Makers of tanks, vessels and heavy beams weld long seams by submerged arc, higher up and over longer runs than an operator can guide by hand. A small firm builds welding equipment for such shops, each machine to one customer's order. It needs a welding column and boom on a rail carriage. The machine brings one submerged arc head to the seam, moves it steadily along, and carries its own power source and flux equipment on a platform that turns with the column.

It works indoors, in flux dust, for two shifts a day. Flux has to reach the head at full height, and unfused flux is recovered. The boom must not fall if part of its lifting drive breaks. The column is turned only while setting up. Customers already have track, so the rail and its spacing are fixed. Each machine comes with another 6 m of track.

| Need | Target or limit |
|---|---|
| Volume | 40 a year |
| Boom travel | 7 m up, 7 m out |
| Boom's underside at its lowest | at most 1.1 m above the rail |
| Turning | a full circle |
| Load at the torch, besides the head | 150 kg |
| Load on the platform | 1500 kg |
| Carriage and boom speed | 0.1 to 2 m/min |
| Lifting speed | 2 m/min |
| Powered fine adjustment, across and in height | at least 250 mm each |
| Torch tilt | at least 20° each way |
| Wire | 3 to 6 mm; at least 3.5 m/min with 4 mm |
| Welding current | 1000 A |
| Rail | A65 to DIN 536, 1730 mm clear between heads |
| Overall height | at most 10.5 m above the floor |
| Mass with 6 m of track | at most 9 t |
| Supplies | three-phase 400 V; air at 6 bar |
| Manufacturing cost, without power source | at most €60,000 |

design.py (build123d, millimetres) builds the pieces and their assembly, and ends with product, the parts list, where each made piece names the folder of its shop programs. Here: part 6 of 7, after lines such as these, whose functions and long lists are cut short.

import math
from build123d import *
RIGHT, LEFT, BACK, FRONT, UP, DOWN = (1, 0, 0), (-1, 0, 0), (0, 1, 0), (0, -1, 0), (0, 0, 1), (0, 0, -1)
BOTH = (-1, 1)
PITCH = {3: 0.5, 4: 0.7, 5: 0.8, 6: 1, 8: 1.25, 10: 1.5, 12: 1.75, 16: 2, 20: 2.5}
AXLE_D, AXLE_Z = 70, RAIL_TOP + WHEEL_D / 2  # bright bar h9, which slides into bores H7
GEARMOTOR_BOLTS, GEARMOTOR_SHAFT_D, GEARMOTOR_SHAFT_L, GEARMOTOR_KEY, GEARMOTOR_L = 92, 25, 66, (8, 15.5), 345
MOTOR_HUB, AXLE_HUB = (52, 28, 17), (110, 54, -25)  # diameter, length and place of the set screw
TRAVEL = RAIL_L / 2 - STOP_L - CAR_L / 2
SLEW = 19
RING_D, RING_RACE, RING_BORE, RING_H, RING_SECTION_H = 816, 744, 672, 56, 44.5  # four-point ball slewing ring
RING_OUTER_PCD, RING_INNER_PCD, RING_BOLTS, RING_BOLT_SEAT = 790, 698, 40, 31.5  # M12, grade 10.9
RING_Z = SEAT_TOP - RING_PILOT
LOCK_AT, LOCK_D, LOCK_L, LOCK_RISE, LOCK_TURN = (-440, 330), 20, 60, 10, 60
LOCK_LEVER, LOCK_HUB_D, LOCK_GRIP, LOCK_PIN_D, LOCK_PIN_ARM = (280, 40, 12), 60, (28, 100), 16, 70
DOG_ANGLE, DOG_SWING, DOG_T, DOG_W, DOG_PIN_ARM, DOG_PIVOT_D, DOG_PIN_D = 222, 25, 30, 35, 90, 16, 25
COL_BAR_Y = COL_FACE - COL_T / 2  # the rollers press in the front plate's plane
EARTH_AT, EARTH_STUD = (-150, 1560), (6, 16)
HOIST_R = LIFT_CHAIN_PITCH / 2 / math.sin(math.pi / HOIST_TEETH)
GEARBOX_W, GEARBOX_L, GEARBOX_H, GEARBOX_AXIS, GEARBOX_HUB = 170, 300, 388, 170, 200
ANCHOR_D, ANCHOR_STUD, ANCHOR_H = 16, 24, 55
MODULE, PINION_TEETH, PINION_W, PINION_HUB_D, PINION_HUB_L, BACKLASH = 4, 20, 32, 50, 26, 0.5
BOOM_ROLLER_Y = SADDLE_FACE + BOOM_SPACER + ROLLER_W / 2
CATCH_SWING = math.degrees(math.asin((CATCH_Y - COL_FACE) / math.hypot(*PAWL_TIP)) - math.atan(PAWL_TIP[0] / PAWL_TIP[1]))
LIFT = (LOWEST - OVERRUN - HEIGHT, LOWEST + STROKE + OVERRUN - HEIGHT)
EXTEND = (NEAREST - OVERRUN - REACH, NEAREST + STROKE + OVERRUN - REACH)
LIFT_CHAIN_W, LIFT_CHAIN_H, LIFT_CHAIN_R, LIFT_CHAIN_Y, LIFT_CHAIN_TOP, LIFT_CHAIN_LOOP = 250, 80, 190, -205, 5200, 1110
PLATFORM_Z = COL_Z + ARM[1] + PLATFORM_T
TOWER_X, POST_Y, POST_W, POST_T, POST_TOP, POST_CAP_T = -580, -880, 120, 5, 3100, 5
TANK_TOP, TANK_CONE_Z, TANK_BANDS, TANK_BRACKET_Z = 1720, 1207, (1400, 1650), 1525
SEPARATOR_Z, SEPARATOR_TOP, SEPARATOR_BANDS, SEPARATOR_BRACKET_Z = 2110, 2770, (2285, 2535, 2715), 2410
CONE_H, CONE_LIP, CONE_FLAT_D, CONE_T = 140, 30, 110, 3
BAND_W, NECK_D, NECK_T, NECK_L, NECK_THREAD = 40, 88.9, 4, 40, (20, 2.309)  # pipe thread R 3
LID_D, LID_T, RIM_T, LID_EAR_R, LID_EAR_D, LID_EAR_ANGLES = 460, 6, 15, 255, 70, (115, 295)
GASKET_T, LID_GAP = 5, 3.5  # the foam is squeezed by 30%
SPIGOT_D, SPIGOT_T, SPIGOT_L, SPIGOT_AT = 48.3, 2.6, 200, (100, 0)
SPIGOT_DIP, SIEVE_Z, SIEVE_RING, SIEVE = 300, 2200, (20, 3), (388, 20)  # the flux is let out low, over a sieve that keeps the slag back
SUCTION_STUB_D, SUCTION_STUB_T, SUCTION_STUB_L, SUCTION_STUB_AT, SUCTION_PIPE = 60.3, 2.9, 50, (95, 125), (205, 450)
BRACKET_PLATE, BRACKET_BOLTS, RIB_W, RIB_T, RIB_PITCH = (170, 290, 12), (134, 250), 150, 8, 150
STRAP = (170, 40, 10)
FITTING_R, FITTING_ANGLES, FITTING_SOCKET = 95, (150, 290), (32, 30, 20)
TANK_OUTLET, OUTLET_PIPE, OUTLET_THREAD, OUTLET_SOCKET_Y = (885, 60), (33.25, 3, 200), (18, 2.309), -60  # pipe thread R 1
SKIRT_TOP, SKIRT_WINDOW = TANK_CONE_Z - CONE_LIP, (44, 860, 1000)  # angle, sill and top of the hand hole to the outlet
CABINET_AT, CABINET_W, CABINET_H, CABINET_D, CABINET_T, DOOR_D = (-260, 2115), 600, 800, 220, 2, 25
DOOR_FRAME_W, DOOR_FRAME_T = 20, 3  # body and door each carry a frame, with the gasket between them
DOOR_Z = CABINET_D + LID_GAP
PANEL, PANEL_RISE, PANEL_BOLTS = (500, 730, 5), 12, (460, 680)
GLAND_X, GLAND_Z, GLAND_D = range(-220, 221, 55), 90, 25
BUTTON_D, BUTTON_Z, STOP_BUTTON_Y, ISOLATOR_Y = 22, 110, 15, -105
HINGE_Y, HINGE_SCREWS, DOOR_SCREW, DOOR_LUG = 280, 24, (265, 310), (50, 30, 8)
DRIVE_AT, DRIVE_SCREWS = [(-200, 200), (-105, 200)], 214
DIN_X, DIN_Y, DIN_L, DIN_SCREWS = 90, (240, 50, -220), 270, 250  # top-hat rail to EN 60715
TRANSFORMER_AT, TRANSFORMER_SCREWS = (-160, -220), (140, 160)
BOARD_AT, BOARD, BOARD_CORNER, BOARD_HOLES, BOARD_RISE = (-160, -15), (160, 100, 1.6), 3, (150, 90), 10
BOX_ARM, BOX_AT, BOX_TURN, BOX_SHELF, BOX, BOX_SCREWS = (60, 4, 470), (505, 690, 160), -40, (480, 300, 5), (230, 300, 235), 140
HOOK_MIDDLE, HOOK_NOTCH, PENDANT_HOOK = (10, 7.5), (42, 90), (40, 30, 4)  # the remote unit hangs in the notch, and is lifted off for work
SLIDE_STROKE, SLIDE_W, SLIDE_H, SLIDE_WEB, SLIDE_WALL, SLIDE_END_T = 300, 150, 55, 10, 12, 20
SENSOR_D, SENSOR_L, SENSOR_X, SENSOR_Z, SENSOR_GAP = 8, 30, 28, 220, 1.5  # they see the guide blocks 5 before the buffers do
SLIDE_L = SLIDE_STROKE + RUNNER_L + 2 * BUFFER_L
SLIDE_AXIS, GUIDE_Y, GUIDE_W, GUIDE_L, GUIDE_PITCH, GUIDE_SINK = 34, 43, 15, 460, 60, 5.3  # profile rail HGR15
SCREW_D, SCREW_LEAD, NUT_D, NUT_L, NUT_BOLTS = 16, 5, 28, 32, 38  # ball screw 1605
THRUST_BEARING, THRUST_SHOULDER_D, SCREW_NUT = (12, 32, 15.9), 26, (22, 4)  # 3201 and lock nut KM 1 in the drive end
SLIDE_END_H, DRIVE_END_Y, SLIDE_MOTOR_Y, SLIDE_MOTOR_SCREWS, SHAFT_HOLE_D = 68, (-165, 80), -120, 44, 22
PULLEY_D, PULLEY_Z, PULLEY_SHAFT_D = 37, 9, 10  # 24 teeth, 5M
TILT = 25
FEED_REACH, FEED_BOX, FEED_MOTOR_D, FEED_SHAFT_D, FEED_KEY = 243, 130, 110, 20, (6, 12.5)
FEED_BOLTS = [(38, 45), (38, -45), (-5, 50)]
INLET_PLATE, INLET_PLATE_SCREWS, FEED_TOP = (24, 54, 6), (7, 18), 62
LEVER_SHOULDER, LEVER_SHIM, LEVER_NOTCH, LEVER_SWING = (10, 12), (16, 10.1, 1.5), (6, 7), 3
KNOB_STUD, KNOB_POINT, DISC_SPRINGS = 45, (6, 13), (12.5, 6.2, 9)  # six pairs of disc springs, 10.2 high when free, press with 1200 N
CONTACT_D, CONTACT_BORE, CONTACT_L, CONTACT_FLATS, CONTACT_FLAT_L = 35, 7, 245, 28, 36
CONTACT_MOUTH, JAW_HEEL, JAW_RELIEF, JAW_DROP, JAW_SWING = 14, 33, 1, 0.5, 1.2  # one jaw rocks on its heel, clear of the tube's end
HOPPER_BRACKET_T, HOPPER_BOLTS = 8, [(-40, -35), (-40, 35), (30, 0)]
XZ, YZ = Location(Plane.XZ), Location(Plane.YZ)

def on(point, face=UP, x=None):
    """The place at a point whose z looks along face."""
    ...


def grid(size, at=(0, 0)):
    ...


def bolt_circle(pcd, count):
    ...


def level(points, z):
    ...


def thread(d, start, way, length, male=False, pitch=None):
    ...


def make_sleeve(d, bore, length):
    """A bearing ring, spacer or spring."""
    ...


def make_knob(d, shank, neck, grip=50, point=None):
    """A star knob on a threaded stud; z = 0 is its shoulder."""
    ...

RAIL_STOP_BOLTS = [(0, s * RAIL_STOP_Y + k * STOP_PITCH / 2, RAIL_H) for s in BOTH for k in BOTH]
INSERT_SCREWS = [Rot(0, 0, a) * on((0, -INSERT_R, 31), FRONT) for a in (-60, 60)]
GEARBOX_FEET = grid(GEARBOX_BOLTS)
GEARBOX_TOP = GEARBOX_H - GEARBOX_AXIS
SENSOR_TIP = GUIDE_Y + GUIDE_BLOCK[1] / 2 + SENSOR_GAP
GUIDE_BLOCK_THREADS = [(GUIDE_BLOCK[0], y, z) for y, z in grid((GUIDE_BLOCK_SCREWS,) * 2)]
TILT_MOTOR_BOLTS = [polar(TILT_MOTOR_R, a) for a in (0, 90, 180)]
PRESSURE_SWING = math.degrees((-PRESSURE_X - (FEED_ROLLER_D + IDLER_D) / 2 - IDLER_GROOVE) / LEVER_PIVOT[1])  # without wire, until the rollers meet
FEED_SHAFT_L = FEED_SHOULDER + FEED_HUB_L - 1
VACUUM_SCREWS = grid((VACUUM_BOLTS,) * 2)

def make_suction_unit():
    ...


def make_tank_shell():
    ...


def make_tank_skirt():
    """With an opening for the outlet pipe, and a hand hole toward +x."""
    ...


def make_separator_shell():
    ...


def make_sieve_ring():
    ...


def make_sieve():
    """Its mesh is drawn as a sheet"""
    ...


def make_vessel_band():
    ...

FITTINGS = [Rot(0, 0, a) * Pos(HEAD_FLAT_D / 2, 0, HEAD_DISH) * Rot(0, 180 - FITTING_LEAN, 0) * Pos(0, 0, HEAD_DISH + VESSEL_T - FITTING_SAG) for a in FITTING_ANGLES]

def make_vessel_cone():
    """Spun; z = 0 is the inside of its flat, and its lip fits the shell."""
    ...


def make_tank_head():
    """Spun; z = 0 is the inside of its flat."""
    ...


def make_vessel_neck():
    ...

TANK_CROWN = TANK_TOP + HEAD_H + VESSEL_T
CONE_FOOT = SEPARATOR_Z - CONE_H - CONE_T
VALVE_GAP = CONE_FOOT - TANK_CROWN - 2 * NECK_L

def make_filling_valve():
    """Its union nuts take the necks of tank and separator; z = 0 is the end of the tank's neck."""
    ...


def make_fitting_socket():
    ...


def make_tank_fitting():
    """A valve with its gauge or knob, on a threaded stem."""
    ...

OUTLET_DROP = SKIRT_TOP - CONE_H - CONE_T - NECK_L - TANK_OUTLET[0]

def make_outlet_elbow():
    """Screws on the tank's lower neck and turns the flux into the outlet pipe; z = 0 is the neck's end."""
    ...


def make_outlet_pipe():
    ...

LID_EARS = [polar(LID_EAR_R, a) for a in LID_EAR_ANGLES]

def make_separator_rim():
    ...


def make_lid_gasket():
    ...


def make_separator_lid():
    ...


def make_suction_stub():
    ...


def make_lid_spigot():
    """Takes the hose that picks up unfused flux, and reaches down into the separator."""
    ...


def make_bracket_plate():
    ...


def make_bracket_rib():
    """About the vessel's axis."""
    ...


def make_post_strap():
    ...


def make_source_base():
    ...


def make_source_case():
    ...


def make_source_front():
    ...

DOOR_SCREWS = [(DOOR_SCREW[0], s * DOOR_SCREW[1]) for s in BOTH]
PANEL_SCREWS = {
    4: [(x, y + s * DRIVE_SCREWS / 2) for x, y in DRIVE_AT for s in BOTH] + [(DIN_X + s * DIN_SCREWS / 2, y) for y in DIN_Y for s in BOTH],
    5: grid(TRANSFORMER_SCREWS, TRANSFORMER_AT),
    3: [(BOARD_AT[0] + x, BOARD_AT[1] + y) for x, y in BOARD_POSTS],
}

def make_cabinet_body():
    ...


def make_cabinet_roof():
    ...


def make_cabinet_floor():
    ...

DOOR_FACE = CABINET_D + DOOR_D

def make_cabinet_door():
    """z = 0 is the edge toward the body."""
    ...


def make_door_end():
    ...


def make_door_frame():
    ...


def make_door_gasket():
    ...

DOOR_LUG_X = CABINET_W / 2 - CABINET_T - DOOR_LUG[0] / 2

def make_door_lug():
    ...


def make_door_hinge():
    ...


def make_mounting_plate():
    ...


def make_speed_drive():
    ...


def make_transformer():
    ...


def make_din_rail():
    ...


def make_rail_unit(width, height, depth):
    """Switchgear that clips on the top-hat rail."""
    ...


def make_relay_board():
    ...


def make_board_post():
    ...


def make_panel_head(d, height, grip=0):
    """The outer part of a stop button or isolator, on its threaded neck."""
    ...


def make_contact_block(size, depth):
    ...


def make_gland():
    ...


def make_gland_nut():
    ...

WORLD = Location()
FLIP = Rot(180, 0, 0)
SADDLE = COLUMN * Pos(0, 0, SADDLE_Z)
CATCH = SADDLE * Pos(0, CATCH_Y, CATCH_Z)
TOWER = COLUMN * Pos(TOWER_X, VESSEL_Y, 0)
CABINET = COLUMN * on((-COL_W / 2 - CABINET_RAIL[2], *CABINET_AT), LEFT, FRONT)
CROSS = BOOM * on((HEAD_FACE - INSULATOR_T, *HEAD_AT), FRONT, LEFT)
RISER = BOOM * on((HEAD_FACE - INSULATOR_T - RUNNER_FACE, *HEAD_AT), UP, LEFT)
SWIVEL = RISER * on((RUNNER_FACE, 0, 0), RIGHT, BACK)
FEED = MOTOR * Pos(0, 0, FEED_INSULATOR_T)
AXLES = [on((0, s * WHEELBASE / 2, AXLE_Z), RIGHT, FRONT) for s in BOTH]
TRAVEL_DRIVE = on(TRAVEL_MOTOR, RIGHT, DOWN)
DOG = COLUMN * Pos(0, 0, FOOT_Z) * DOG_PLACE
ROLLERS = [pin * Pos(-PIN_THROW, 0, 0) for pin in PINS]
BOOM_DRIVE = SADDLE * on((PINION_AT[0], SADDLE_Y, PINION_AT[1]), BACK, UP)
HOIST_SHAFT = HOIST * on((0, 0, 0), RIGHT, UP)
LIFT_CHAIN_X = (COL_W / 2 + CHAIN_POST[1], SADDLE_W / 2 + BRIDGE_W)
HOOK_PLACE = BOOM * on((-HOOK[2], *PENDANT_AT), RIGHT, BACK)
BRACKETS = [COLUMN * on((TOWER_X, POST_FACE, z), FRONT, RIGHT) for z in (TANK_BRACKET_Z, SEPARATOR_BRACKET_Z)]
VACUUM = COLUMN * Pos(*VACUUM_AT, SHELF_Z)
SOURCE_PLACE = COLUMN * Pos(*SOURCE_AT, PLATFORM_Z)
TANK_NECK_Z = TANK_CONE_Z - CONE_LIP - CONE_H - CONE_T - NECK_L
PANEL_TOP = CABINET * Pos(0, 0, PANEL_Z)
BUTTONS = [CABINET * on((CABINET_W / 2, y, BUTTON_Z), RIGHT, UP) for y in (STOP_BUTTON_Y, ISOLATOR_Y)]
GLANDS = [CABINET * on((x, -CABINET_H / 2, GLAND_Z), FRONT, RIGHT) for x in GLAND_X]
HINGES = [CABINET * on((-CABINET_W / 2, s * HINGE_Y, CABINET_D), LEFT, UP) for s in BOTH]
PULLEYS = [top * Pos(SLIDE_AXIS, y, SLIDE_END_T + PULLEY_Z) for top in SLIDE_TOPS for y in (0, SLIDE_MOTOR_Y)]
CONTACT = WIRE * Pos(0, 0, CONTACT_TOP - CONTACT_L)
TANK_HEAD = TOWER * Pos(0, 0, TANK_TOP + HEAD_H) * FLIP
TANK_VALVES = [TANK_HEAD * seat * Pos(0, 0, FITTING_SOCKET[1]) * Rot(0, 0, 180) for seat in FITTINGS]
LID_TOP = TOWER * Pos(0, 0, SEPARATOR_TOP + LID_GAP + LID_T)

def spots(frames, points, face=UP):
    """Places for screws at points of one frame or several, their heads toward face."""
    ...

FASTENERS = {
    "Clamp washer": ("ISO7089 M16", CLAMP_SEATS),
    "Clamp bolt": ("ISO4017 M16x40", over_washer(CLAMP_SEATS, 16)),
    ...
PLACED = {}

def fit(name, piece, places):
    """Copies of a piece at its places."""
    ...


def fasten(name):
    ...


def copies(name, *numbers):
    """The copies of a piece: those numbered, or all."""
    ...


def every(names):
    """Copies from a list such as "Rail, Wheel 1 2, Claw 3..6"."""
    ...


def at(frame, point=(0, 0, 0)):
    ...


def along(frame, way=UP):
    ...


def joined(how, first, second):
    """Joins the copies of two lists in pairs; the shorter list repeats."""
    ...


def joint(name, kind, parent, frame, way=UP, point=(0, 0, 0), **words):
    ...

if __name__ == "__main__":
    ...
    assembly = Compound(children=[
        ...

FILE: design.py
        *fit("Suction unit", make_suction_unit(), VACUUM),  # Suction unit
        *fit("Tank skirt", make_tank_skirt(), TOWER * Pos(0, 0, PLATFORM_Z)),  # Tank skirt
        *fit("Tank shell", make_tank_shell(), TOWER * Pos(0, 0, SKIRT_TOP)),  # Tank shell
        *fit("Separator shell", make_separator_shell(), TOWER * Pos(0, 0, SEPARATOR_Z)),  # Separator shell
        *fit("Sieve ring", make_sieve_ring(), TOWER * Pos(0, 0, SIEVE_Z - SIEVE_RING[1])),  # Sieve ring
        *fit("Sieve", make_sieve(), TOWER * Pos(0, 0, SIEVE_Z)),  # Sieve
        *fit("Vessel band", make_vessel_band(), [TOWER * Pos(0, 0, z - BAND_W / 2) for z in TANK_BANDS + SEPARATOR_BANDS]),  # Vessel band
        *fit("Vessel cone", make_vessel_cone(), [TOWER * Pos(0, 0, z) for z in (TANK_CONE_Z - CONE_LIP - CONE_H, SEPARATOR_Z - CONE_H)]),  # Vessel cone
        *fit("Tank head", make_tank_head(), TANK_HEAD),  # Tank head
        *fit("Vessel neck", make_vessel_neck(), [TOWER * Pos(0, 0, TANK_NECK_Z), TOWER * Pos(0, 0, TANK_CROWN + NECK_L) * FLIP, TOWER * Pos(0, 0, CONE_FOOT - NECK_L)]),  # Vessel neck
        *fit("Fitting socket", make_fitting_socket(), [TANK_HEAD * seat for seat in FITTINGS]),  # Fitting socket
        *fit("Safety valve", make_tank_fitting(), TANK_VALVES[0]),  # Safety valve
        *fit("Air valve", make_tank_fitting(), TANK_VALVES[1]),  # Air valve
        *fit("Filling valve", make_filling_valve(), TOWER * Pos(0, 0, TANK_CROWN + NECK_L)),  # Filling valve
        *fit("Outlet elbow", make_outlet_elbow(), TOWER * Pos(0, 0, TANK_NECK_Z)),  # Outlet elbow
        *fit("Outlet pipe", make_outlet_pipe(), TOWER * on((0, OUTLET_SOCKET_Y + OUTLET_THREAD[0], TANK_OUTLET[0]), FRONT)),  # Outlet pipe
        *fit("Separator rim", make_separator_rim(), TOWER * Pos(0, 0, SEPARATOR_TOP - RIM_T)),  # Separator rim
        *fit("Lid gasket", make_lid_gasket(), LID_TOP * Pos(0, 0, -LID_T - GASKET_T)),  # Lid gasket
        *fit("Separator lid", make_separator_lid(), LID_TOP * Pos(0, 0, -LID_T)),  # Separator lid
        *fit("Lid spigot", make_lid_spigot(), LID_TOP * Pos(*SPIGOT_AT, -SPIGOT_DIP)),  # Lid spigot
        *fit("Suction stub", make_suction_stub(), LID_TOP * Pos(SUCTION_STUB_AT)),  # Suction stub
        *fit("Lid knob", make_knob(8, 25, 8), spots(LID_TOP, level(LID_EARS, 0))),  # Lid knob
        *fit("Bracket plate", make_bracket_plate(), BRACKETS),  # Bracket plate
        *fit("Bracket rib", make_bracket_rib(), [TOWER * Pos(0, 0, z + (s * RIB_PITCH - RIB_T) / 2) for z in (TANK_BRACKET_Z, SEPARATOR_BRACKET_Z) for s in BOTH]),  # Bracket rib
        *fit("Post strap", make_post_strap(), [bracket * Pos(0, s * BRACKET_BOLTS[1] / 2, -POST_W - STRAP[2]) for bracket in BRACKETS for s in BOTH]),  # Post strap
        *fit("Source base", make_source_base(), SOURCE_PLACE),  # Source base
        *fit("Source case", make_source_case(), SOURCE_PLACE),  # Source case
        *fit("Source front", make_source_front(), SOURCE_PLACE),  # Source front

        *fit("Cabinet body", make_cabinet_body(), CABINET),  # Cabinet body
        *fit("Cabinet roof", make_cabinet_roof(), CABINET * Pos(0, CABINET_H / 2, 0) * XZ),  # Cabinet roof
        *fit("Cabinet floor", make_cabinet_floor(), CABINET * Pos(0, CABINET_T - CABINET_H / 2, 0) * XZ),  # Cabinet floor
        *fit("Door lug", make_door_lug(), [CABINET * Pos(DOOR_LUG_X, y, CABINET_D - DOOR_FRAME_T - DOOR_LUG[2]) for _, y in DOOR_SCREWS]),  # Door lug
        *fit("Cabinet door", make_cabinet_door(), CABINET * Pos(0, 0, DOOR_Z)),  # Cabinet door
        *fit("Door end", make_door_end(), [CABINET * Pos(0, y, DOOR_FACE) * Rot(-90, 0, 0) for y in (-CABINET_H / 2, CABINET_H / 2 - CABINET_T)]),  # Door end
        *fit("Door frame", make_door_frame(), [CABINET * Pos(0, 0, z) for z in (CABINET_D - DOOR_FRAME_T, DOOR_Z)]),  # Door frame
        *fit("Door gasket", make_door_gasket(), CABINET * Pos(0, 0, DOOR_Z - GASKET_T)),  # Door gasket
        *fit("Door spacer", make_sleeve(16, 6.4, DOOR_D - CABINET_T + DOOR_FRAME_T), spots(CABINET, level(DOOR_SCREWS, CABINET_D - DOOR_FRAME_T))),  # Door spacer
        *fit("Door hinge", make_door_hinge(), HINGES),  # Door hinge
        *fit("Panel spacer", make_sleeve(16, 8, PANEL_RISE), spots(CABINET, level(grid(PANEL_BOLTS), CABINET_T))),  # Panel spacer
        *fit("Mounting plate", make_mounting_plate(), PANEL_TOP * Pos(0, 0, -PANEL[2])),  # Mounting plate
        *fit("Speed drive", make_speed_drive(), [PANEL_TOP * Pos(p) for p in DRIVE_AT]),  # Speed drive
        *fit("Transformer", make_transformer(), PANEL_TOP * Pos(TRANSFORMER_AT)),  # Transformer
        *fit("Top-hat rail", make_din_rail(), [PANEL_TOP * Pos(DIN_X, y, 0) for y in DIN_Y]),  # Top-hat rail
        *fit("Breakers", make_rail_unit(126, 84, 75), PANEL_TOP * Pos(DIN_X - 50, DIN_Y[0], 0)),  # Breakers
        *fit("Control supply", make_rail_unit(60, 124, 115), PANEL_TOP * Pos(DIN_X + 70, DIN_Y[0], 0)),  # Control supply
        *fit("Reversing contactor", make_rail_unit(90, 78, 90), PANEL_TOP * Pos(DIN_X - 65, DIN_Y[1], 0)),  # Reversing contactor
        *fit("Main contactor", make_rail_unit(45, 85, 95), PANEL_TOP * Pos(DIN_X + 15, DIN_Y[1], 0)),  # Main contactor
        *fit("Safety relay", make_rail_unit(45, 100, 115), PANEL_TOP * Pos(DIN_X + 75, DIN_Y[1], 0)),  # Safety relay
        *fit("Terminal strip", make_rail_unit(220, 56, 48), PANEL_TOP * Pos(DIN_X, DIN_Y[2], 0)),  # Terminal strip
        *fit("Board post", make_board_post(), spots(PANEL_TOP, level(PANEL_SCREWS[3], 0))),  # Board post
        *fit("Relay board", make_relay_board(), PANEL_TOP * Pos(*BOARD_AT, BOARD_RISE)),  # Relay board
        *fit("Stop button", make_panel_head(30, 38), BUTTONS[0]),  # Stop button
        *fit("Stop contacts", make_contact_block(40, 45), BUTTONS[0] * Pos(0, 0, -CABINET_T) * FLIP),  # Stop contacts
        *fit("Isolator handle", make_panel_head(66, 26, 60), BUTTONS[1]),  # Isolator handle
        *fit("Isolator", make_contact_block(60, 65), BUTTONS[1] * Pos(0, 0, -CABINET_T) * FLIP),  # Isolator
        *fit("Gland", make_gland(), GLANDS),  # Gland
        *fit("Gland nut", make_gland_nut(), [gland * Pos(0, 0, -CABINET_T) * FLIP for gland in GLANDS]),  # Gland nut

        *fasten("Clamp washer"),  # Clamp washer
        *fasten("Clamp bolt"),  # Clamp bolt
        *fasten("Rail stop screw"),  # Rail stop screw
        *fasten("Wheel pin"),  # Wheel pin
        *fasten("Axle set screw"),  # Axle set screw
        *fasten("Insert set screw"),  # Insert set screw
        *fasten("Pillow block washer"),  # Pillow block washer
        *fasten("Pillow block bolt"),  # Pillow block bolt
        *fasten("Travel motor washer"),  # Travel motor washer
        *fasten("Travel motor screw"),  # Travel motor screw
        *fasten("Sprocket set screw"),  # Sprocket set screw
        *fasten("Corner bolt"),  # Corner bolt
        *fasten("Claw bolt"),  # Claw bolt
        *fasten("Supply plate screw"),  # Supply plate screw
        *fasten("Inlet screw"),  # Inlet screw
        *fasten("Switch screw"),  # Switch screw
        *fasten("Outer ring screw"),  # Outer ring screw
        *fasten("Inner ring washer"),  # Inner ring washer
        *fasten("Inner ring bolt"),  # Inner ring bolt
        *fasten("Stop peg"),  # Stop peg
        *fasten("Dog pin"),  # Dog pin
        *fasten("Lock screw"),  # Lock screw
        *fasten("Lever set screw"),  # Lever set screw
        *fasten("Lock pin"),  # Lock pin
        *fasten("End stop screw"),  # End stop screw
        *fasten("Junction box screw"),  # Junction box screw
        *fasten("Filter screw"),  # Filter screw
        *fasten("Hoist plate bolt"),  # Hoist plate bolt
        *fasten("Gearbox bolt"),  # Gearbox bolt
        *fasten("Shaft end bolt"),  # Shaft end bolt
        *fasten("Guard bolt"),  # Guard bolt
        *fasten("Pin flange washer"),  # Pin flange washer
        *fasten("Pin flange screw"),  # Pin flange screw
        *fasten("Catch pin"),  # Catch pin
        *fasten("Spring pin"),  # Spring pin
        *fasten("Boom motor washer"),  # Boom motor washer
        *fasten("Boom motor screw"),  # Boom motor screw
        *fasten("Pinion set screw"),  # Pinion set screw
        *fasten("Bridge screw"),  # Bridge screw
        *fasten("Trunking screw"),  # Trunking screw
        *fasten("Lift chain screw"),  # Lift chain screw
        *fasten("Boom chain screw"),  # Boom chain screw
        *fasten("Tray nut"),  # Tray nut
        *fasten("Rack bolt"),  # Rack bolt
        *fasten("Rack dowel"),  # Rack dowel
        *fasten("Box screw"),  # Box screw
        *fasten("Pendant plate screw"),  # Pendant plate screw
        *fasten("Head bracket screw"),  # Head bracket screw
        *fasten("Insulator screw"),  # Insulator screw
        *fasten("Slide body screw"),  # Slide body screw
        *fasten("Profile rail screw"),  # Profile rail screw
        *fasten("Guide block screw"),  # Guide block screw
        *fasten("Table screw"),  # Table screw
        *fasten("Slide cover screw"),  # Slide cover screw
        *fasten("Retainer screw"),  # Retainer screw
        *fasten("Idle end screw"),  # Idle end screw
        *fasten("Drive end screw"),  # Drive end screw
        *fasten("Ball nut screw"),  # Ball nut screw
        *fasten("Slide motor screw"),  # Slide motor screw
        *fasten("Pulley set screw"),  # Pulley set screw
        *fasten("Cover screw"),  # Cover screw
        *fasten("Tilt pin"),  # Tilt pin
        *fasten("Tilt clamp screw"),  # Tilt clamp screw
        *fasten("Tilt screw washer"),  # Tilt screw washer
        *fasten("Tilt screw"),  # Tilt screw
        *fasten("Spigot screw"),  # Spigot screw
        *fasten("Feed body washer"),  # Feed body washer
        *fasten("Feed body screw"),  # Feed body screw
        *fasten("Inlet plate screw"),  # Inlet plate screw
        *fasten("Idler washer"),  # Idler washer
        *fasten("Idler screw"),  # Idler screw
        *fasten("Fixed idler screw"),  # Fixed idler screw
        *fasten("Tube clamp screw"),  # Tube clamp screw
        *fasten("Pinch screw"),  # Pinch screw
        *fasten("Jaw washer"),  # Jaw washer
        *fasten("Jaw screw"),  # Jaw screw
        *fasten("Valve set screw"),  # Valve set screw
        *fasten("Hopper screw"),  # Hopper screw
        *fasten("Hopper lid screw"),  # Hopper lid screw
        *fasten("Arm bolt"),  # Arm bolt
        *fasten("Post bolt"),  # Post bolt
        *fasten("Source bolt"),  # Source bolt
        *fasten("Strap bolt"),  # Strap bolt
        *fasten("Suction unit screw"),  # Suction unit screw
        *fasten("Cabinet washer"),  # Cabinet washer
        *fasten("Cabinet screw"),  # Cabinet screw
        *fasten("Panel screw"),  # Panel screw
        *fasten("Drive screw"),  # Drive screw
        *fasten("Top-hat screw"),  # Top-hat screw
        *fasten("Transformer screw"),  # Transformer screw
        *fasten("Board screw"),  # Board screw
        *fasten("Earth washer"),  # Earth washer
        *fasten("Earth screw"),  # Earth screw
        *fasten("Earth nut"),  # Earth nut
        *fasten("Hinge screw"),  # Hinge screw
        *fasten("Door screw"),  # Door screw
    ])

    GREY, DARK, RAIL_BLUE, BEIGE, SILVER = "#8e8e92 paint", "#1f2022 paint", "#4d5f6b paint", "#b9b8a2 paint", "#b3afa8 paint"
    LIME, BLUE, BLACK_PLASTIC, GREY_PLASTIC, LIME_PLASTIC = "#c9d22c paint", "#2f4260 paint", "black plastic", "#c8c8c4 plastic", "#c9d22c plastic"
    S235, S355, DC01, C45, ALLOY, ALUMINIUM = "mild steel S235", "structural steel S355", "steel DC01", "steel C45", "alloy steel 42CrMo4", "aluminium 6061-T6"

    MADE = [
        (S235, RAIL_BLUE, "Sole plate, Rail cleat"),
        (S235, "#3a3a3c paint", "Clamp foot, Rail stop"),
        (S355, "#3a3a3c paint", "Long clamp, Short clamp"),
        (S235, "#5d5a55 paint", "End channel, Side channel, Long beam, Cross beam, Corner pad, Lifting socket, Pedestal, Pedestal plate, Motor bracket"),
        (S355, "#5d5a55 paint", "Ring seat"),
        (S235, GREY, "Supply plate, Column shell, Column front, Column diaphragm, Cable saddle, Weight guide, Column cap, Stop pad, End stop, Cabinet rail, Chain post, Chain guard, Tail weight, Switch flag, Chain bridge"),
        (S235, GREY, "Boom shell, Boom front, Boom diaphragm, Cable duct, Boom end, Rack strip, Chain tray, Box pad, Box arm, Box shelf, Pendant plate, Lead hook, Head tube, Head flange"),
        (S235, GREY, "Platform arm, Arm sleeve, Platform, Post foot, Post, Post cap, Vacuum shelf, Shelf gusset, Post strap"),
        (S355, GREY, "Corner plate, Claw, Foot plate, Lock guide, Stop dog, Ladder rack, Hoist plate, Saddle plate, Saddle side, Saddle lid, Boom cheek, Column cheek, Catch lug, Chain arm"),
        (S235, SILVER, "Tank skirt, Separator shell, Sieve ring, Vessel band, Fitting socket, Separator rim, Separator lid, Lid spigot, Suction stub, Bracket plate, Bracket rib"),
        (S235, SILVER, "Tank shell, Vessel cone, Tank head"),
        (DC01, DARK, "Slide cover"),
        (DC01, "#6f6f72 paint", "Hopper lid, Hopper side, Hopper back, Hopper top, Hopper rim, Hopper floor"),
        (S235, "#6f6f72 paint", "Hopper flange, Hopper stub, Hopper bracket"),
        (DC01, BEIGE, "Cabinet body, Cabinet roof, Cabinet floor, Cabinet door, Door end, Door frame"),
        (S235, BEIGE, "Door lug"),
        (S235, DARK, "Lock lever"),
        (S235, "zinc steel", "End washer, Bracket insert, Slide insert, Bearing retainer, Inlet plate, Column spacer, Boom spacer, Roller lever, Idler spacer, Mounting plate"),
        (C45, "#77786f paint", "Wheel"),
        (C45, "steel", "Hoist shaft, Lock shoe, Spring seat"),
        (ALLOY, "steel", "Axle, Column guide, Boom track, Catch shaft, Guide roller, Roller pin, Pawl, Pinion, Feed roller"),
        ("spring steel", "steel", "Catch spring"),
        (ALUMINIUM, "#1f2022 aluminium", "Slide body, Idle end, Drive end, Runner, Runner table, Tilt clamp, Tilt spigot"),
        (ALUMINIUM, "aluminium", "Feed body"),
        ("brass C360", "brass", "Tube clamp"),
        ("copper", "copper", "Contact tube, Contact jaw"),
        ("stainless steel 304", "stainless steel", "Nozzle collar, Nozzle link, Flux nozzle"),
        ("phenolic laminate", "#2b211c plastic", "Insulator, Feed insulator, Feed bush, Roller hub, Nozzle sleeve"),
        ("PA12", BLACK_PLASTIC, "Belt cover"),
        ("foam", "black rubber", "Lid gasket, Door gasket"),
        ("FR4", "green plastic", "Relay board"),
    ]

    def tapped_at(d, points, way, depth):
        return [thread(d, p, way, depth) for p in points]

    def stud(d, length, pitch=None):
        return [thread(d, (0, 0, 0), DOWN, length, True, pitch)]

    def socket(z, way):
        return thread(NECK_D, (0, 0, z), way, NECK_THREAD[0], False, NECK_THREAD[1])

    PILLOW_BLOCK, SLEWING_RING, TAPER_BEARING, SCREW_BEARING = "pillow block with sealed spherical roller bearing, bore 70", "slewing ring bearing 816 x 672 x 56, drilled 40 + 40", "taper roller bearing 32010 with seals", "ball bearing 6001-2RS"
    GEARMOTOR, HOIST_UNIT = "DC geared motor 42 V 250 W, 312:1, with encoder", "helical worm gearbox 470:1 with brake motor 400 V 2.2 kW"
    SLIDE_MOTOR, FEED_MOTOR, BALL_SCREW = "DC geared motor 42 V 60 W, 36:1, with brake and encoder", "DC worm geared motor 42 V 150 W, 156:1, with encoder", "ball screw 1605 with flange nut, ends machined"
    POWER_SOURCE, STOP_BUTTON, ISOLATOR = "welding power source 400 V, 1000 A", "emergency stop button 22 mm, 24 V, 2 NC", "main switch 400 V 25 A, 3 poles"

    SCREW_THRUST, EDGE_GUARD = "double row angular contact ball bearing 3201-2RS", "edge protector strip, EPDM on a steel clip, cut to length"

    # Name: what is ordered, material, finish, grams and threads
    BOUGHT = {
        "Rail": ("crane rail A65 DIN 536, 6 m, ends tapped", "steel", RAIL_BLUE, 258600, tapped_at(12, RAIL_STOP_BOLTS, DOWN, 26)),
        "Concrete": ("ready-mixed concrete C30/37", "concrete", "#7f7a70 paint", 1850000),  # its mesh and the soft strip round the ring seat are left off
        "Pillow block": (PILLOW_BLOCK, "cast iron", BLUE, 5200),
        "Bearing insert": (PILLOW_BLOCK, "steel", "steel", 2100, [thread(10, at(screw), along(screw, DOWN), 10) for screw in INSERT_SCREWS]),
        "Gearmotor": (GEARMOTOR, "aluminium", DARK, 13500, tapped_at(8, level(grid((GEARMOTOR_BOLTS,) * 2), 0), DOWN, 22)),
        "Gearmotor shaft": (GEARMOTOR, "steel", "steel", 500),
        "Motor sprocket": ("sprocket 12B-1, 13 teeth, bore 25 with keyway", "steel", "steel", 620, tapped_at(6, [(MOTOR_HUB[0] / 2, 0, MOTOR_HUB[2])], LEFT, 10)),
        "Axle sprocket": ("sprocket 12B-1, 42 teeth, bore 70 with keyway", "steel", "steel", 6000, tapped_at(10, [(AXLE_HUB[0] / 2, 0, AXLE_HUB[2])], LEFT, 15)),
        "Axle key": ("parallel key DIN 6885 A 20 x 12 x 56", "steel", "steel", 100),
        "Travel chain": ("roller chain 12B-1, 64 links", "steel", "blackened steel", 1400),
        "Supply inlet": ("modular connector 400 V, 100 A + 25 A + earth + air, surface housing", "aluminium", GREY, 650),
        "Cable clamp": ("cable clamp for three leads, on a weld plate", "steel", "zinc steel", 350),  # plate, plastic halves and screws as one block
        "Limit switch": ("inductive limit switch 24 V, 40 x 118, NC", "PBT-GF30", BLACK_PLASTIC, 220),
        "Outer ring": (SLEWING_RING, "steel", "blackened steel", 26000),
        "Inner ring": (SLEWING_RING, "steel", "blackened steel", 28000, tapped_at(12, level(bolt_circle(RING_INNER_PCD, RING_BOLTS), RING_H), DOWN, RING_SECTION_H)),
        "Lock grip": ("cylindrical grip 28 x 100, stud M10", "PA6", BLACK_PLASTIC, 90, stud(10, LOCK_LEVER[2])),
        "Lock lining": ("friction lining, disc 59 x 5, for dry running on steel", "bakelite", "#4a3a2c plastic", 25),
        "Peg buffer": ("polyurethane spring ISO 10069, 60 x 29 x 45, 90 Shore A", "rubber", "#a5542a rubber", 120),
        "Access plug": ("ribbed plug for a hole of 24", "LDPE", BLACK_PLASTIC, 3),
        "Well liner": ("wall sleeve 200 with puddle flange, cut to length", "PVC", GREY_PLASTIC, 1400),
        "Well guard": (EDGE_GUARD, "rubber", "black rubber", 150),
        "Dog screw": ("shoulder screw ISO 7379, 16 x 30", "steel", "blackened steel", 95, stud(12, 18)),
        "Junction box": ("junction box IP66 with terminals, 220 x 240 x 90", "PC", BEIGE, 1400),
        "Hand hole guard": (EDGE_GUARD, "rubber", "black rubber", 70),
        "Cable slot guard": (EDGE_GUARD, "rubber", "black rubber", 60),
        "Chain outlet guard": (EDGE_GUARD, "rubber", "black rubber", 70),
        "Boom inlet guard": (EDGE_GUARD, "rubber", "black rubber", 100),
        "Window guard": (EDGE_GUARD, "rubber", "black rubber", 90),
        "Switch grommet": ("grommet for a hole of 16", "rubber", "black rubber", 2),
        "Junction grommet": ("grommet for a hole of 50", "rubber", "black rubber", 6),
        "Hoist grommet": ("grommet sleeve for a hole of 40", "rubber", "black rubber", 15),
        "Earth stud": ("weld stud ISO 13918, M6 x 16", "steel", "steel", 5, [thread(EARTH_STUD[0], (0, 0, 2), UP, EARTH_STUD[1] - 2, True)]),
        "Air filter": ("filter regulator G1/4 with gauge", "aluminium", GREY, 450),
        "Hoist gearbox": (HOIST_UNIT, "cast iron", "#4a4d52 paint", 125000, tapped_at(16, level(GEARBOX_FEET, -GEARBOX_AXIS), UP, 32) + tapped_at(10, level(GEARBOX_FEET, GEARBOX_TOP), DOWN, 22)),
        "Hoist motor": (HOIST_UNIT, "aluminium", BLUE, 24000),
        "Hoist output": (HOIST_UNIT, "steel", "steel", 6300),
        "Hoist key": ("parallel key DIN 6885 A 20 x 12 x 90", "steel", "steel", 160),
        "Hoist sprocket": ("sprocket 20B-1, 21 teeth, bore 70 with keyway", "steel", "steel", 8200),

        "Chain anchor": ("chain anchor bolt M16 for 20B-1, with lock nut", "steel", "zinc steel", 230, stud(ANCHOR_D, ANCHOR_STUD)),  # the nut sets the two chains alike; drawn as a collar
        "Bearing cup": (TAPER_BEARING, "steel", "steel", 130),
        "Bearing cone": (TAPER_BEARING, "steel", "steel", 240),
        "Trunking": ("cable trunking 40 x 25", "PVC", GREY_PLASTIC, 200),
        "Lift cable chain": ("cable chain 250 x 80, radius 190", "PA6", BLACK_PLASTIC, 18000),
        "Lift chain end": ("end bracket for a 250 x 80 cable chain", "PA6", BLACK_PLASTIC, 300),
        "Boom cable chain": ("cable chain 250 x 80, radius 150", "PA6", BLACK_PLASTIC, 5500),
        "Boom chain end": ("end bracket for a 250 x 80 cable chain", "PA6", BLACK_PLASTIC, 300),
        "Rack": ("rack DIN 867, module 4, 30 x 36, in four butted lengths", "steel", "blackened steel", 62000),  # drawn as one length
        "Slide controller": ("slide and seam tracking controller 42 V", "steel", "#7d7a68 paint", 6200, tapped_at(6, [(0, s * BOX_SCREWS / 2, 0) for s in BOTH], UP, 12)),
        "Process controller": ("welding process controller 42 V", "steel", LIME, 6800, tapped_at(6, [(0, s * BOX_SCREWS / 2, 0) for s in BOTH], UP, 12)),
        "Pendant": ("remote unit 24 V with stop button, reset key, hook and 10 m lead", "ABS", "#55565a plastic", 1100),
        "Slide buffer": ("rubber buffer 20 x 20, stud M6", "rubber", "black rubber", 14, stud(6, 15)),
        "Profile rail": ("linear guide rail HGR15, 460 long", "steel", "steel", 670),
        "Guide block": ("linear ball bearing block HGH15CA", "steel", "steel", 180, tapped_at(4, GUIDE_BLOCK_THREADS, LEFT, 5)),
        "Ball screw": (BALL_SCREW, "steel", "steel", 780, [thread(12, (0, 0, SLIDE_L / 2 + SLIDE_END_T + PULLEY_Z), DOWN, PULLEY_Z + 2, True, 1)]),
        "Ball nut": (BALL_SCREW, "steel", "steel", 190),
        "Screw bearing outer": (SCREW_BEARING, "steel", "steel", 14),
        "Screw bearing inner": (SCREW_BEARING, "steel", "steel", 8),
        "Thrust bearing outer": (SCREW_THRUST, "steel", "steel", 35),
        "Thrust bearing inner": (SCREW_THRUST, "steel", "steel", 22),
        "Screw nut": ("self-locking lock nut KM 1, M12 x 1", "steel", "steel", 7, [thread(12, (0, 0, 0), UP, SCREW_NUT[1], pitch=1)]),
        "Slide switch": ("inductive limit switch 24 V, M8 x 1, NC, with lock nut", "brass", "steel", 15, [thread(SENSOR_D, (0, 0, 0), DOWN, SLIDE_W / 2 - SENSOR_TIP, True, 1)]),
        "Slide motor": (SLIDE_MOTOR, "steel", DARK, 1700, tapped_at(5, [(s * SLIDE_MOTOR_SCREWS / 2, 0, 0) for s in BOTH], DOWN, 12)),
        "Slide motor shaft": (SLIDE_MOTOR, "steel", "steel", 60),
        "Pulley": ("timing pulley 5M, 24 teeth, bore 10", "aluminium", "aluminium", 50, tapped_at(4, [(11, 0, 19)], LEFT, 6)),
        "Slide belt": ("timing belt 360-5M-9", "rubber", "black rubber", 14),
        "Tilt washer": ("thrust washer, PTFE on steel, 81 x 96 x 2", "steel", "#55565a plastic", 30),
        "Feed motor": (FEED_MOTOR, "aluminium", "#55565a paint", 9500, tapped_at(8, level(FEED_BOLTS, 0), DOWN, 20) + tapped_at(8, level(HOPPER_BOLTS, -FEED_BOX), UP, 20)
                       + tapped_at(8, [(FEED_REACH, y, x - FEED_BOX / 2) for x, y in TILT_MOTOR_BOLTS], LEFT, 20)),
        "Feed shaft": (FEED_MOTOR, "steel", "steel", 300, tapped_at(8, [(0, 0, FEED_SHAFT_L)], DOWN, 20)),
        "Roller washer": ("washer DIN 9021, 8.4 x 30 x 3", "steel", "zinc steel", 15),
        "Roller knob": ("star grip screw, 44 x M8 x 20", "steel", LIME_PLASTIC, 40, stud(8, 20)),
        "Idler": ("ball bearing track roller with U groove, 10 x 32 x 9", "steel", "steel", 36),  # its outer ring rolls on the wire; drawn as one ring
        "Inlet guide": ("wire inlet guide with conduit socket, M12", "brass", "brass", 70, stud(12, INLET_PLATE[2] + 2)),
        "Jaw spring": ("disc springs DIN 2093 B 12.5, stack of eight, heat resistant", "stainless spring steel 301", "steel", 3),
        "Jaw shoulder screw": ("shoulder screw ISO 7379, 6 x 12", "steel", "blackened steel", 7, stud(5, 9)),
        "Lever screw": ("shoulder screw ISO 7379, 10 x 12", "steel", "blackened steel", 22, stud(8, 13)),
        "Lever shim": ("shim washer DIN 988, 10 x 16 x 1.5", "steel", "steel", 1.4),
        "Pressure spring": ("disc springs DIN 2093 A 12.5, stack of six pairs", "spring steel", "blackened steel", 6),
        "Pressure knob": ("star grip screw with dog point, 50 x M8 x 58", "steel", LIME_PLASTIC, 60, stud(8, KNOB_STUD)),
        "Cable lug": ("angled cable lug 120 mm2, M10", "copper", "copper", 70),
        "Thumb screw": ("star grip screw, 25 x M6 x 12", "steel", BLACK_PLASTIC, 12, stud(6, 12)),
        "Flux valve": ("flux valve 25 mm", "aluminium", DARK, 240, tapped_at(6, [(0, 25, -12)], FRONT, 6)),
        "Hopper filter": ("vent filter cartridge 138 x 60, polyester, with flange", "PP", "white plastic", 220),
        "Suction unit": ("flux suction unit 400 V 1.5 kW", "steel", BLUE, 28000, tapped_at(8, level(VACUUM_SCREWS, 0), UP, 14)),
        "Safety valve": ("safety valve 6 bar with gauge, M20", "brass", "brass", 600, stud(FITTING_SOCKET[2], 18)),
        "Air valve": ("hand valve 3/2, fills or vents, M20", "brass", "brass", 600, stud(FITTING_SOCKET[2], 18)),
        "Vessel neck": ("welding nipple R 3 x 40", "steel", SILVER, 330, [thread(NECK_D, (0, 0, 0), UP, NECK_THREAD[0], True, NECK_THREAD[1])]),
        "Filling valve": ("pneumatic flux valve, 3 inch, with union nuts", "aluminium", "#55565a paint", 3200, [socket(0, DOWN), socket(VALVE_GAP, UP)]),
        "Outlet elbow": ("reducing elbow, R 3 to R 1", "aluminium", "aluminium", 900, [socket(0, UP), thread(OUTLET_PIPE[0], (0, OUTLET_SOCKET_Y, -OUTLET_DROP), BACK, OUTLET_THREAD[0], False, OUTLET_THREAD[1])]),
        "Outlet pipe": ("hose nipple R 1 x 200", "steel", "zinc steel", 480, [thread(OUTLET_PIPE[0], (0, 0, 0), UP, OUTLET_THREAD[0], True, OUTLET_THREAD[1])]),
        "Sieve": ("sieve 388 x 20, mesh 3", "stainless steel 304", "stainless steel", 800),
        "Lid knob": ("star grip screw, 50 x M8 x 25", "steel", "aluminium", 50, stud(8, 25)),
        "Source base": (POWER_SOURCE, "steel", DARK, 292000),
        "Source case": (POWER_SOURCE, "steel", LIME, 30000),
        "Source front": (POWER_SOURCE, "steel", "#77746c paint", 8000),
        "Door hinge": ("cabinet hinge 40 x 50", "zinc", "zinc steel", 60),
        "Door spacer": ("spacer sleeve 16 x 6.4 x 26", "steel", BEIGE, 30),
        "Post plug": ("ribbed plug for tube 120 x 50", "LDPE", BLACK_PLASTIC, 35),
        "Box arm plug": ("ribbed plug for tube 60 x 60", "LDPE", BLACK_PLASTIC, 20),
        "Arm plug": ("ribbed plug for tube 150 x 80", "LDPE", BLACK_PLASTIC, 60),
        "Panel spacer": ("weld boss M8, 16 x 12", "steel", "steel", 14, tapped_at(8, [(0, 0, PANEL_RISE)], DOWN, PANEL_RISE)),
        "Speed drive": ("DC speed drive 42 V 15 A with encoder input", "ABS", "#3c3f44 plastic", 1600),
        "Transformer": ("control transformer 400 V to 42 V, 1600 VA, fused", "steel", "#6b5a3a paint", 19000),
        "Top-hat rail": ("top-hat rail EN 60715, 35 x 7.5", "steel", "zinc steel", 90),
        "Breakers": ("circuit breakers 400 V: 3 x 16 A, 2 x 6 A, 2 x 25 A", "PA6", GREY_PLASTIC, 900),
        "Control supply": ("power supply 400 V to 24 V, 10 A", "aluminium", "aluminium", 900),
        "Reversing contactor": ("reversing contactor 400 V 9 A, coils 24 V, with overload relay and brake contact", "PA6", GREY_PLASTIC, 700),
        "Main contactor": ("contactor 400 V 25 A, coil 24 V", "PA6", GREY_PLASTIC, 450),
        "Safety relay": ("safety relay 24 V, two channels", "PA6", "#e0b400 plastic", 300),
        "Terminal strip": ("terminal blocks 4 mm2, 36 ways with earth", "PA6", GREY_PLASTIC, 350),
        "Board post": ("hexagon spacer M3 x 10", "brass", "brass", 2, stud(3, 6) + tapped_at(3, [(0, 0, BOARD_RISE)], DOWN, 7)),
        "Stop button": (STOP_BUTTON, "PA6", "red plastic", 30, stud(BUTTON_D, 14, 1.5)),
        "Stop contacts": (STOP_BUTTON, "PA6", BLACK_PLASTIC, 40, [thread(BUTTON_D, (0, 0, 0), UP, 16, pitch=1.5)]),
        "Isolator handle": (ISOLATOR, "PA6", "#c8a020 plastic", 60, stud(BUTTON_D, 14, 1.5)),
        "Isolator": (ISOLATOR, "PA6", BLACK_PLASTIC, 180, [thread(BUTTON_D, (0, 0, 0), UP, 16, pitch=1.5)]),
        "Gland": ("cable gland M25 x 1.5", "PA6", BLACK_PLASTIC, 20, stud(GLAND_D, 10, 1.5)),
        "Gland nut": ("lock nut M25 x 1.5", "PA6", BLACK_PLASTIC, 4, [thread(GLAND_D, (0, 0, 0), UP, 6, pitch=1.5)]),
    }

    pieces = {name: {"folder": name.lower().replace(" ", "_"), "material": material, "finish": finish} for material, finish, names in MADE for name in names.split(", ")}
    pieces.update({name: dict(zip(("bought", "material", "finish", "grams", "threads"), facts)) for name, facts in BOUGHT.items()})
    pieces.update({name: {"bought": standard} for name, (standard, _) in FASTENERS.items()})

    def slide_parts(k):
        """The copies of the first or second slide: its body's, its runner's, its screw's and its motor's."""
        two, four, sixteen = f"{2 * k - 1} {2 * k}", f"{4 * k - 3}..{4 * k}", f"{16 * k - 15}..{16 * k}"
        return (f"Slide body {k}, Idle end {k}, Drive end {k}, Profile rail {two}, Profile rail screw {sixteen}, Slide buffer {two}, Screw bearing outer {k}, Slide motor {k}, Slide belt {k}, Belt cover {k}, "
                f"Thrust bearing outer {k}, Bearing retainer {k}, Retainer screw {four}, Slide cover {k}, Slide cover screw {four}, Slide switch {two}, "
                f"Slide body screw {four}, Idle end screw {four}, Drive end screw {four}, Slide motor screw {two}, Cover screw {two}",
                f"Runner {k}, Runner table {k}, Table screw {6 * k - 5}..{6 * k}, Guide block {four}, Guide block screw {sixteen}, Ball nut {k}, Ball nut screw {two}",
                f"Ball screw {k}, Screw bearing inner {k}, Thrust bearing inner {k}, Screw nut {k}, Pulley {2 * k - 1}, Pulley set screw {2 * k - 1}",
                f"Slide motor shaft {k}, Pulley {2 * k}, Pulley set screw {2 * k}")

    CROSS_PARTS, RISER_PARTS = slide_parts(1), slide_parts(2)
    BODIES = {
        "track": "Sole plate, Rail, Rail cleat, Clamp foot, Long clamp, Short clamp, Rail stop, Clamp washer, Clamp bolt, Rail stop screw",
        "carriage": "End channel, Side channel, Long beam, Cross beam, Corner pad, Lifting socket, Ring seat, Pedestal, Pedestal plate, Motor bracket, Concrete, Pillow block, Gearmotor 1, "
                    "Travel chain, Corner plate, Claw, Supply plate, Supply inlet, Limit switch 1 2, Outer ring, Stop peg, Peg buffer, Well liner, Pillow block bolt, Travel motor screw, Corner bolt, Claw bolt, "
                    "Supply plate screw, Inlet screw, Switch screw 1..4, Outer ring screw, Pillow block washer, Travel motor washer, Cable clamp",
        "front axle": "Axle 1, Wheel 1 2, Bearing insert 1 2, Axle key, Axle sprocket, Wheel pin 1 2, Axle set screw, Insert set screw 1..4",
        "rear axle": "Axle 2, Wheel 3 4, Bearing insert 3 4, Wheel pin 3 4, Insert set screw 5..8",
        "travel motor": "Gearmotor shaft 1, Motor sprocket, Sprocket set screw",
        "lock": "Lock screw, Lock lever, Lock grip, Lever set screw",
        "dog": "Stop dog",
        "hoist": "Hoist output, Hoist shaft, Hoist key, Hoist sprocket, End washer, Shaft end bolt",
        "weight": "Tail weight, Chain anchor 3 4",
        "saddle": "Saddle plate, Saddle side, Switch flag, Pin flange washer, Saddle lid, Boom cheek, Column cheek, Catch lug, Bearing cone, Roller pin, Column spacer, Boom spacer, Catch spring, Gearmotor 2, Chain bridge, Trunking, "
                  "Limit switch 5 6, Switch screw 9..12, Pin flange screw, Spring pin, Boom motor washer, Boom motor screw, Bridge screw, Trunking screw, Lift chain screw 3 4, Boom chain screw 3 4, Lift chain end, Boom chain end",
        **{f"roller {k}": f"Guide roller {k}, Bearing cup {2 * k - 1} {2 * k}" for k in range(1, len(ROLLERS) + 1)},
        "catch": "Catch shaft, Chain arm, Pawl, Catch pin, Spring seat, Chain anchor 1 2",
        "pinion": "Gearmotor shaft 2, Pinion, Pinion set screw",
        "boom": "Boom shell, Boom front, Boom diaphragm, Cable duct, Lead hook, Boom end, Boom track, Rack strip, Rack, Chain tray, Box arm, Box arm plug, Box shelf, Slide controller, Process controller, Pendant plate, Head tube, "
                "Head flange, Insulator, Bracket insert, Slide insert, Boom cable chain, Stop pad 5 6, End stop 5 6, End stop screw 9..12, Boom chain screw 1 2, Tray nut, Rack bolt, Rack dowel, Box screw, Pendant plate screw, Head bracket screw, "
                "Insulator screw, Box pad, Boom inlet guard, Window guard, " + CROSS_PARTS[0],
        "remote unit": "Pendant",
        "cross screw": CROSS_PARTS[2],
        "cross motor": CROSS_PARTS[3],
        "cross runner": CROSS_PARTS[1] + ", " + RISER_PARTS[0],
        "height screw": RISER_PARTS[2],
        "height motor": RISER_PARTS[3],
        "height runner": RISER_PARTS[1] + ", Tilt clamp, Tilt washer, Tilt screw washer, Tilt screw, Tilt pin, Tilt clamp screw",
        "head": "Tilt spigot, Feed motor, Feed body, Lever shim, Idler spacer, Idler 3, Pressure spring, Pressure knob, Tube clamp, Cable lug, Contact tube, Contact jaw 2, Nozzle collar, Nozzle link, Flux nozzle, Thumb screw, "
                "Feed insulator, Feed bush, Feed body washer, Inlet plate, Inlet plate screw, Inlet guide, Jaw washer, Jaw spring, Jaw shoulder screw, Nozzle sleeve, Hopper flange, Hopper filter, Hopper lid, Hopper lid screw, "
                "Hopper side, Hopper back, Hopper top, Hopper rim, Hopper floor, Hopper stub, Flux valve, Hopper bracket, Spigot screw, Feed body screw, Lever screw, Fixed idler screw, "
                "Tube clamp screw, Pinch screw, Jaw screw, Valve set screw, Hopper screw",
        **{name: f"Roller lever {k}, Idler {k}, Idler washer {k}, Idler screw {k}" for k, name in enumerate(("pressure lever", "straightener"), 1)},
        "jaw": "Contact jaw 1",
        "feed": "Feed shaft, Roller hub, Feed roller, Roller washer, Roller knob",
    }
    bodies = {body: every(names) for body, names in BODIES.items()}
    taken = {copy for names in bodies.values() for copy in names}
    bodies["column"] = [copy for name in PLACED for copy in copies(name) if copy not in taken]

    WELDS = [
        ("Rail cleat", "Sole plate 1 1 1 1 1 2 2 2 2 2"), ("Clamp foot", "Long clamp, Short clamp"),
        ("End channel", "Side channel"), ("End channel", "Side channel 2 1"), ("Long beam", "End channel 1"), ("Long beam", "End channel 2"), ("Cross beam", "Long beam 1"), ("Cross beam", "Long beam 2"),
        ("Corner pad", "End channel"), ("Lifting socket", "End channel"), ("Ring seat", "Cross beam"), ("Pedestal", "Long beam"), ("Pedestal plate", "Pedestal"), ("Motor bracket", "Long beam 2"),
        ("Cable clamp", "Long beam 1"), ("Lock guide", "Foot plate"), ("Switch flag", "Saddle side 1"), ("Box arm", "Box pad"), ("Earth stud", "Cabinet floor, Cabinet door"),
        ("Column front, Foot plate, Column diaphragm, Cable saddle, Weight guide, Column cap, Cabinet rail, Chain post", "Column shell"),
        ("Foot plate, Column guide, Ladder rack, Column cap, Stop pad 1..4", "Column front"),
        ("Saddle side, Saddle lid", "Saddle plate"), ("Catch lug", "Saddle lid 2"), ("Boom cheek", "Saddle side 1"), ("Boom cheek", "Saddle side 2"), ("Column cheek", "Saddle side 1 1 2 2"),
        ("Saddle lid", "Saddle side 1"), ("Saddle lid", "Saddle side 2"), ("Boom cheek", "Saddle lid"),
        ("Boom front, Boom diaphragm, Boom end, Chain tray, Box pad, Lead hook", "Boom shell"), ("Cable duct", "Boom diaphragm 1 2"),
        ("Boom end, Boom track, Rack strip, Stop pad 5 6", "Boom front"), ("Box shelf", "Box arm"), ("Head flange", "Head tube"),
        ("Nozzle collar, Flux nozzle", "Nozzle link"), ("Hopper side 1 2", "Hopper side 3"), ("Hopper side 1 2", "Hopper back"), ("Hopper side, Hopper back", "Hopper top"), ("Hopper side, Hopper back", "Hopper floor"), ("Hopper rim", "Hopper top"),
        ("Hopper stub", "Hopper floor, Hopper back"), ("Hopper bracket", "Hopper side 1"), ("Hopper flange", "Hopper rim"),
        ("Arm sleeve", "Platform arm 1 1 2 2"), ("Platform arm", "Platform"), ("Post foot, Post cap, Vacuum shelf, Shelf gusset", "Post"), ("Shelf gusset", "Vacuum shelf"),
        ("Tank skirt, Vessel band 1 2, Vessel cone 1, Tank head, Bracket rib 1 2", "Tank shell"), ("Vessel band 3..5, Sieve ring, Vessel cone 2, Separator rim, Bracket rib 3 4", "Separator shell"),
        ("Vessel neck 1 3", "Vessel cone"), ("Vessel neck 2, Fitting socket", "Tank head"), ("Lid spigot, Suction stub", "Separator lid"), ("Bracket rib", "Bracket plate 1 1 2 2"),
        ("Cabinet roof, Cabinet floor, Door lug, Door frame 1, Panel spacer", "Cabinet body"), ("Door end, Door frame 2, Door spacer", "Cabinet door"),
    ]
    PRESSED = [
        ("Wheel pin", "Wheel"), ("Stop peg", "Ring seat"), ("Peg buffer", "Stop peg"), ("Dog pin, Lock pin, Access plug", "Foot plate"),
        ("Catch pin", "Chain arm 1, Pawl, Chain arm 2"), ("Spring pin", "Boom cheek 2"),
        ("Rack dowel", "Rack"), ("Tilt pin", "Runner table 2"), ("Bearing cup", "Guide roller " + " ".join(f"{k} {k}" for k in range(1, 9))), ("Screw bearing inner", "Ball screw"),
        ("Post plug", "Chain post"), ("Box arm plug", "Box arm"), ("Arm plug", "Platform arm"),
    ]
    CLAMPED = [("Contact tube", "Tube clamp"), ("Hand hole guard, Cable slot guard, Chain outlet guard", "Column shell"), ("Boom inlet guard", "Boom shell"), ("Window guard", "Boom end 1")]
    CLIPPED = [("Breakers, Control supply, Reversing contactor, Main contactor, Safety relay, Terminal strip", "Top-hat rail 1 1 2 2 2 3"), ("Switch grommet, Junction grommet", "Column shell"), ("Hoist grommet", "Column cap")]
    GLUED = [("Lid gasket", "Separator lid"), ("Door gasket", "Door frame 2"), ("Lock lining", "Lock shoe"), ("Spring seat", "Pawl"), ("Bracket insert, Slide insert", "Insulator"),
             ("Roller hub", "Feed roller"), ("Nozzle sleeve", "Contact tube")]
    joins = [j for how, pairs in (("weld", WELDS), ("press", PRESSED), ("clamp", CLAMPED), ("snap", CLIPPED), ("glue", GLUED), ("rests", [("Sieve", "Sieve ring")])) for pair in pairs for j in joined(how, *pair)]

    HALF_STROKE = SLIDE_STROKE / 2
    joints = [
        joint("travel", "slide", "track", WORLD, BACK, (0, 0, AXLE_Z), moves="carriage", range=[-TRAVEL, TRAVEL]),
        joint("front axle", "hinge", "carriage", AXLES[0]),
        joint("rear axle", "hinge", "carriage", AXLES[1]),
        joint("travel motor", "hinge", "carriage", TRAVEL_DRIVE),
        joint("slew", "hinge", "carriage", WORLD, UP, (0, 0, RING_Z + RING_H / 2), moves="column", range=[-180 - SLEW, 180 - SLEW], after={"lock": LOCK_TURN}, holds_by=["Lock lining-1", "Ring seat-1"]),
        joint("lock", "screw", "column", PLACED["Lock screw"][0], pitch=PITCH[LOCK_D], range=[0, LOCK_TURN]),
        joint("dog", "hinge", "column", DOG, range=[-DOG_SWING, DOG_SWING]),
        joint("lift", "slide", "column", SADDLE, UP, (0, COL_BAR_Y, 0), moves="saddle", range=list(LIFT)),
        joint("hoist", "hinge", "column", HOIST_SHAFT),
        joint("weight", "slide", "column", PLACED["Tail weight"][0], BACK, range=[-LIFT[1], -LIFT[0]]),
        *[joint(f"roller {k}", "hinge", "saddle", roller) for k, roller in enumerate(ROLLERS, 1)],
        joint("catch", "hinge", "saddle", CATCH, RIGHT, range=[-CATCH_SWING, 0], holds_by="load"),  # the chains' pull holds it open
        joint("boom", "slide", "saddle", SADDLE, LEFT, (0, BOOM_ROLLER_Y, 0), range=list(EXTEND)),
        joint("pinion", "hinge", "saddle", BOOM_DRIVE),
        joint("remote unit", "slide", "boom", HOOK_PLACE, BACK, (0, HOOK_NOTCH[1], 0), range=[0, PENDANT_HOOK[1] + 10], loose=True),
        joint("cross slide", "slide", "boom", CROSS, UP, (SLIDE_AXIS, 0, 0), moves="cross runner", range=[-HALF_STROKE, HALF_STROKE]),
        joint("cross screw", "hinge", "boom", PULLEYS[0]),
        joint("cross motor", "hinge", "boom", PULLEYS[1]),
        joint("height slide", "slide", "cross runner", RISER, UP, (SLIDE_AXIS, 0, 0), moves="height runner", range=[-HALF_STROKE, HALF_STROKE]),
        joint("height screw", "hinge", "cross runner", PULLEYS[2]),
        joint("height motor", "hinge", "cross runner", PULLEYS[3]),
        joint("tilt", "hinge", "height runner", SWIVEL, moves="head", range=[-TILT, TILT], holds_by=["Tilt clamp-1", "Tilt spigot-1"]),
        joint("feed", "hinge", "head", FEED),
        joint("pressure lever", "hinge", "head", PLACED["Lever screw"][0], range=[0, PRESSURE_SWING], holds_by="load"),
        joint("straightener", "hinge", "head", PLACED["Lever screw"][1], DOWN, range=[0, LEVER_SWING], holds_by="load"),
        joint("jaw", "hinge", "head", CONTACT, BACK, (CONTACT_FLATS / 2, 0, JAW_HEEL), range=[0, JAW_SWING], holds_by="load"),
    ]
    STOPPED = [
        ("travel", -TRAVEL, "Corner plate 1, Rail stop 1"), ("travel", TRAVEL, "Corner plate 2, Rail stop 2"),
        ("lift", LIFT[0], "Saddle plate, End stop 1"), ("lift", LIFT[1], "Saddle plate, End stop 3"),
        ("boom", EXTEND[0], "Saddle side 1, End stop 5"), ("boom", EXTEND[1], "Saddle side 2, End stop 6"),
        ("cross slide", -HALF_STROKE, "Runner 1, Slide buffer 1"), ("cross slide", HALF_STROKE, "Runner 1, Slide buffer 2"),
        ("height slide", -HALF_STROKE, "Runner 2, Slide buffer 3"), ("height slide", HALF_STROKE, "Runner 2, Slide buffer 4"),
        ("tilt", -TILT, "Tilt spigot, Tilt pin"), ("tilt", TILT, "Tilt spigot, Tilt pin"),
        ("lock", 0, "Lock screw, Lock shoe"), ("lock", LOCK_TURN, "Lock lever, Lock pin"),
        ("dog", -DOG_SWING, "Stop dog, Dog pin 2"), ("dog", DOG_SWING, "Stop dog, Dog pin 1"), ("straightener", 0, "Roller lever 2, Pressure knob 2"),
        ("catch", 0, "Chain arm 1, Saddle lid 2"), ("catch", -CATCH_SWING, "Pawl, Column front"),
    ]
    couples = [
        {"follows": "front axle", "drive": "travel", "between": every("Wheel 1, Rail 1"), "friction": True},
        {"follows": "rear axle", "drive": "travel", "between": every("Wheel 3, Rail 1"), "friction": True},
        {"follows": "travel motor", "drive": "front axle", "between": every("Motor sprocket, Axle sprocket"), "belt": "Travel chain-1"},
        {"follows": "hoist", "drive": "lift", "ratio": math.degrees(1 / HOIST_R), "cable": True},
        {"follows": "weight", "drive": "lift", "ratio": -1, "cable": True},
        *[{"follows": f"roller {k}", "drive": "lift", "between": every(f"Guide roller {k}, Column guide {bar}"), "friction": True} for k, bar in ((1, 1), (2, 1), (3, 2), (4, 2))],
        *[{"follows": f"roller {k}", "drive": "boom", "between": every(f"Guide roller {k}, Boom track {bar}"), "friction": True} for k, bar in ((5, 1), (6, 2), (7, 1), (8, 2))],
        {"follows": "pinion", "drive": "boom", "ratio": -math.degrees(2 / MODULE / PINION_TEETH), "between": every("Pinion, Rack")},
        *[c for k, name in enumerate(("cross", "height"), 1) for c in (
            {"follows": f"{name} screw", "drive": f"{name} slide", "ratio": -360 / SCREW_LEAD, "between": every(f"Ball screw {k}, Ball nut {k}"), "unit": True},
            {"follows": f"{name} motor", "drive": f"{name} screw", "between": every(f"Pulley {2 * k} {2 * k - 1}"), "belt": f"Slide belt-{k}"})],
    ]

    RUBBER, SHEATH, AIR, EARTH = "black rubber", "#6a6c70 plastic", "#2f4a7a plastic", "#8fb030 plastic"
    LIFT_RUNS = [x + LIFT_CHAIN_H / 2 for x in LIFT_CHAIN_X]
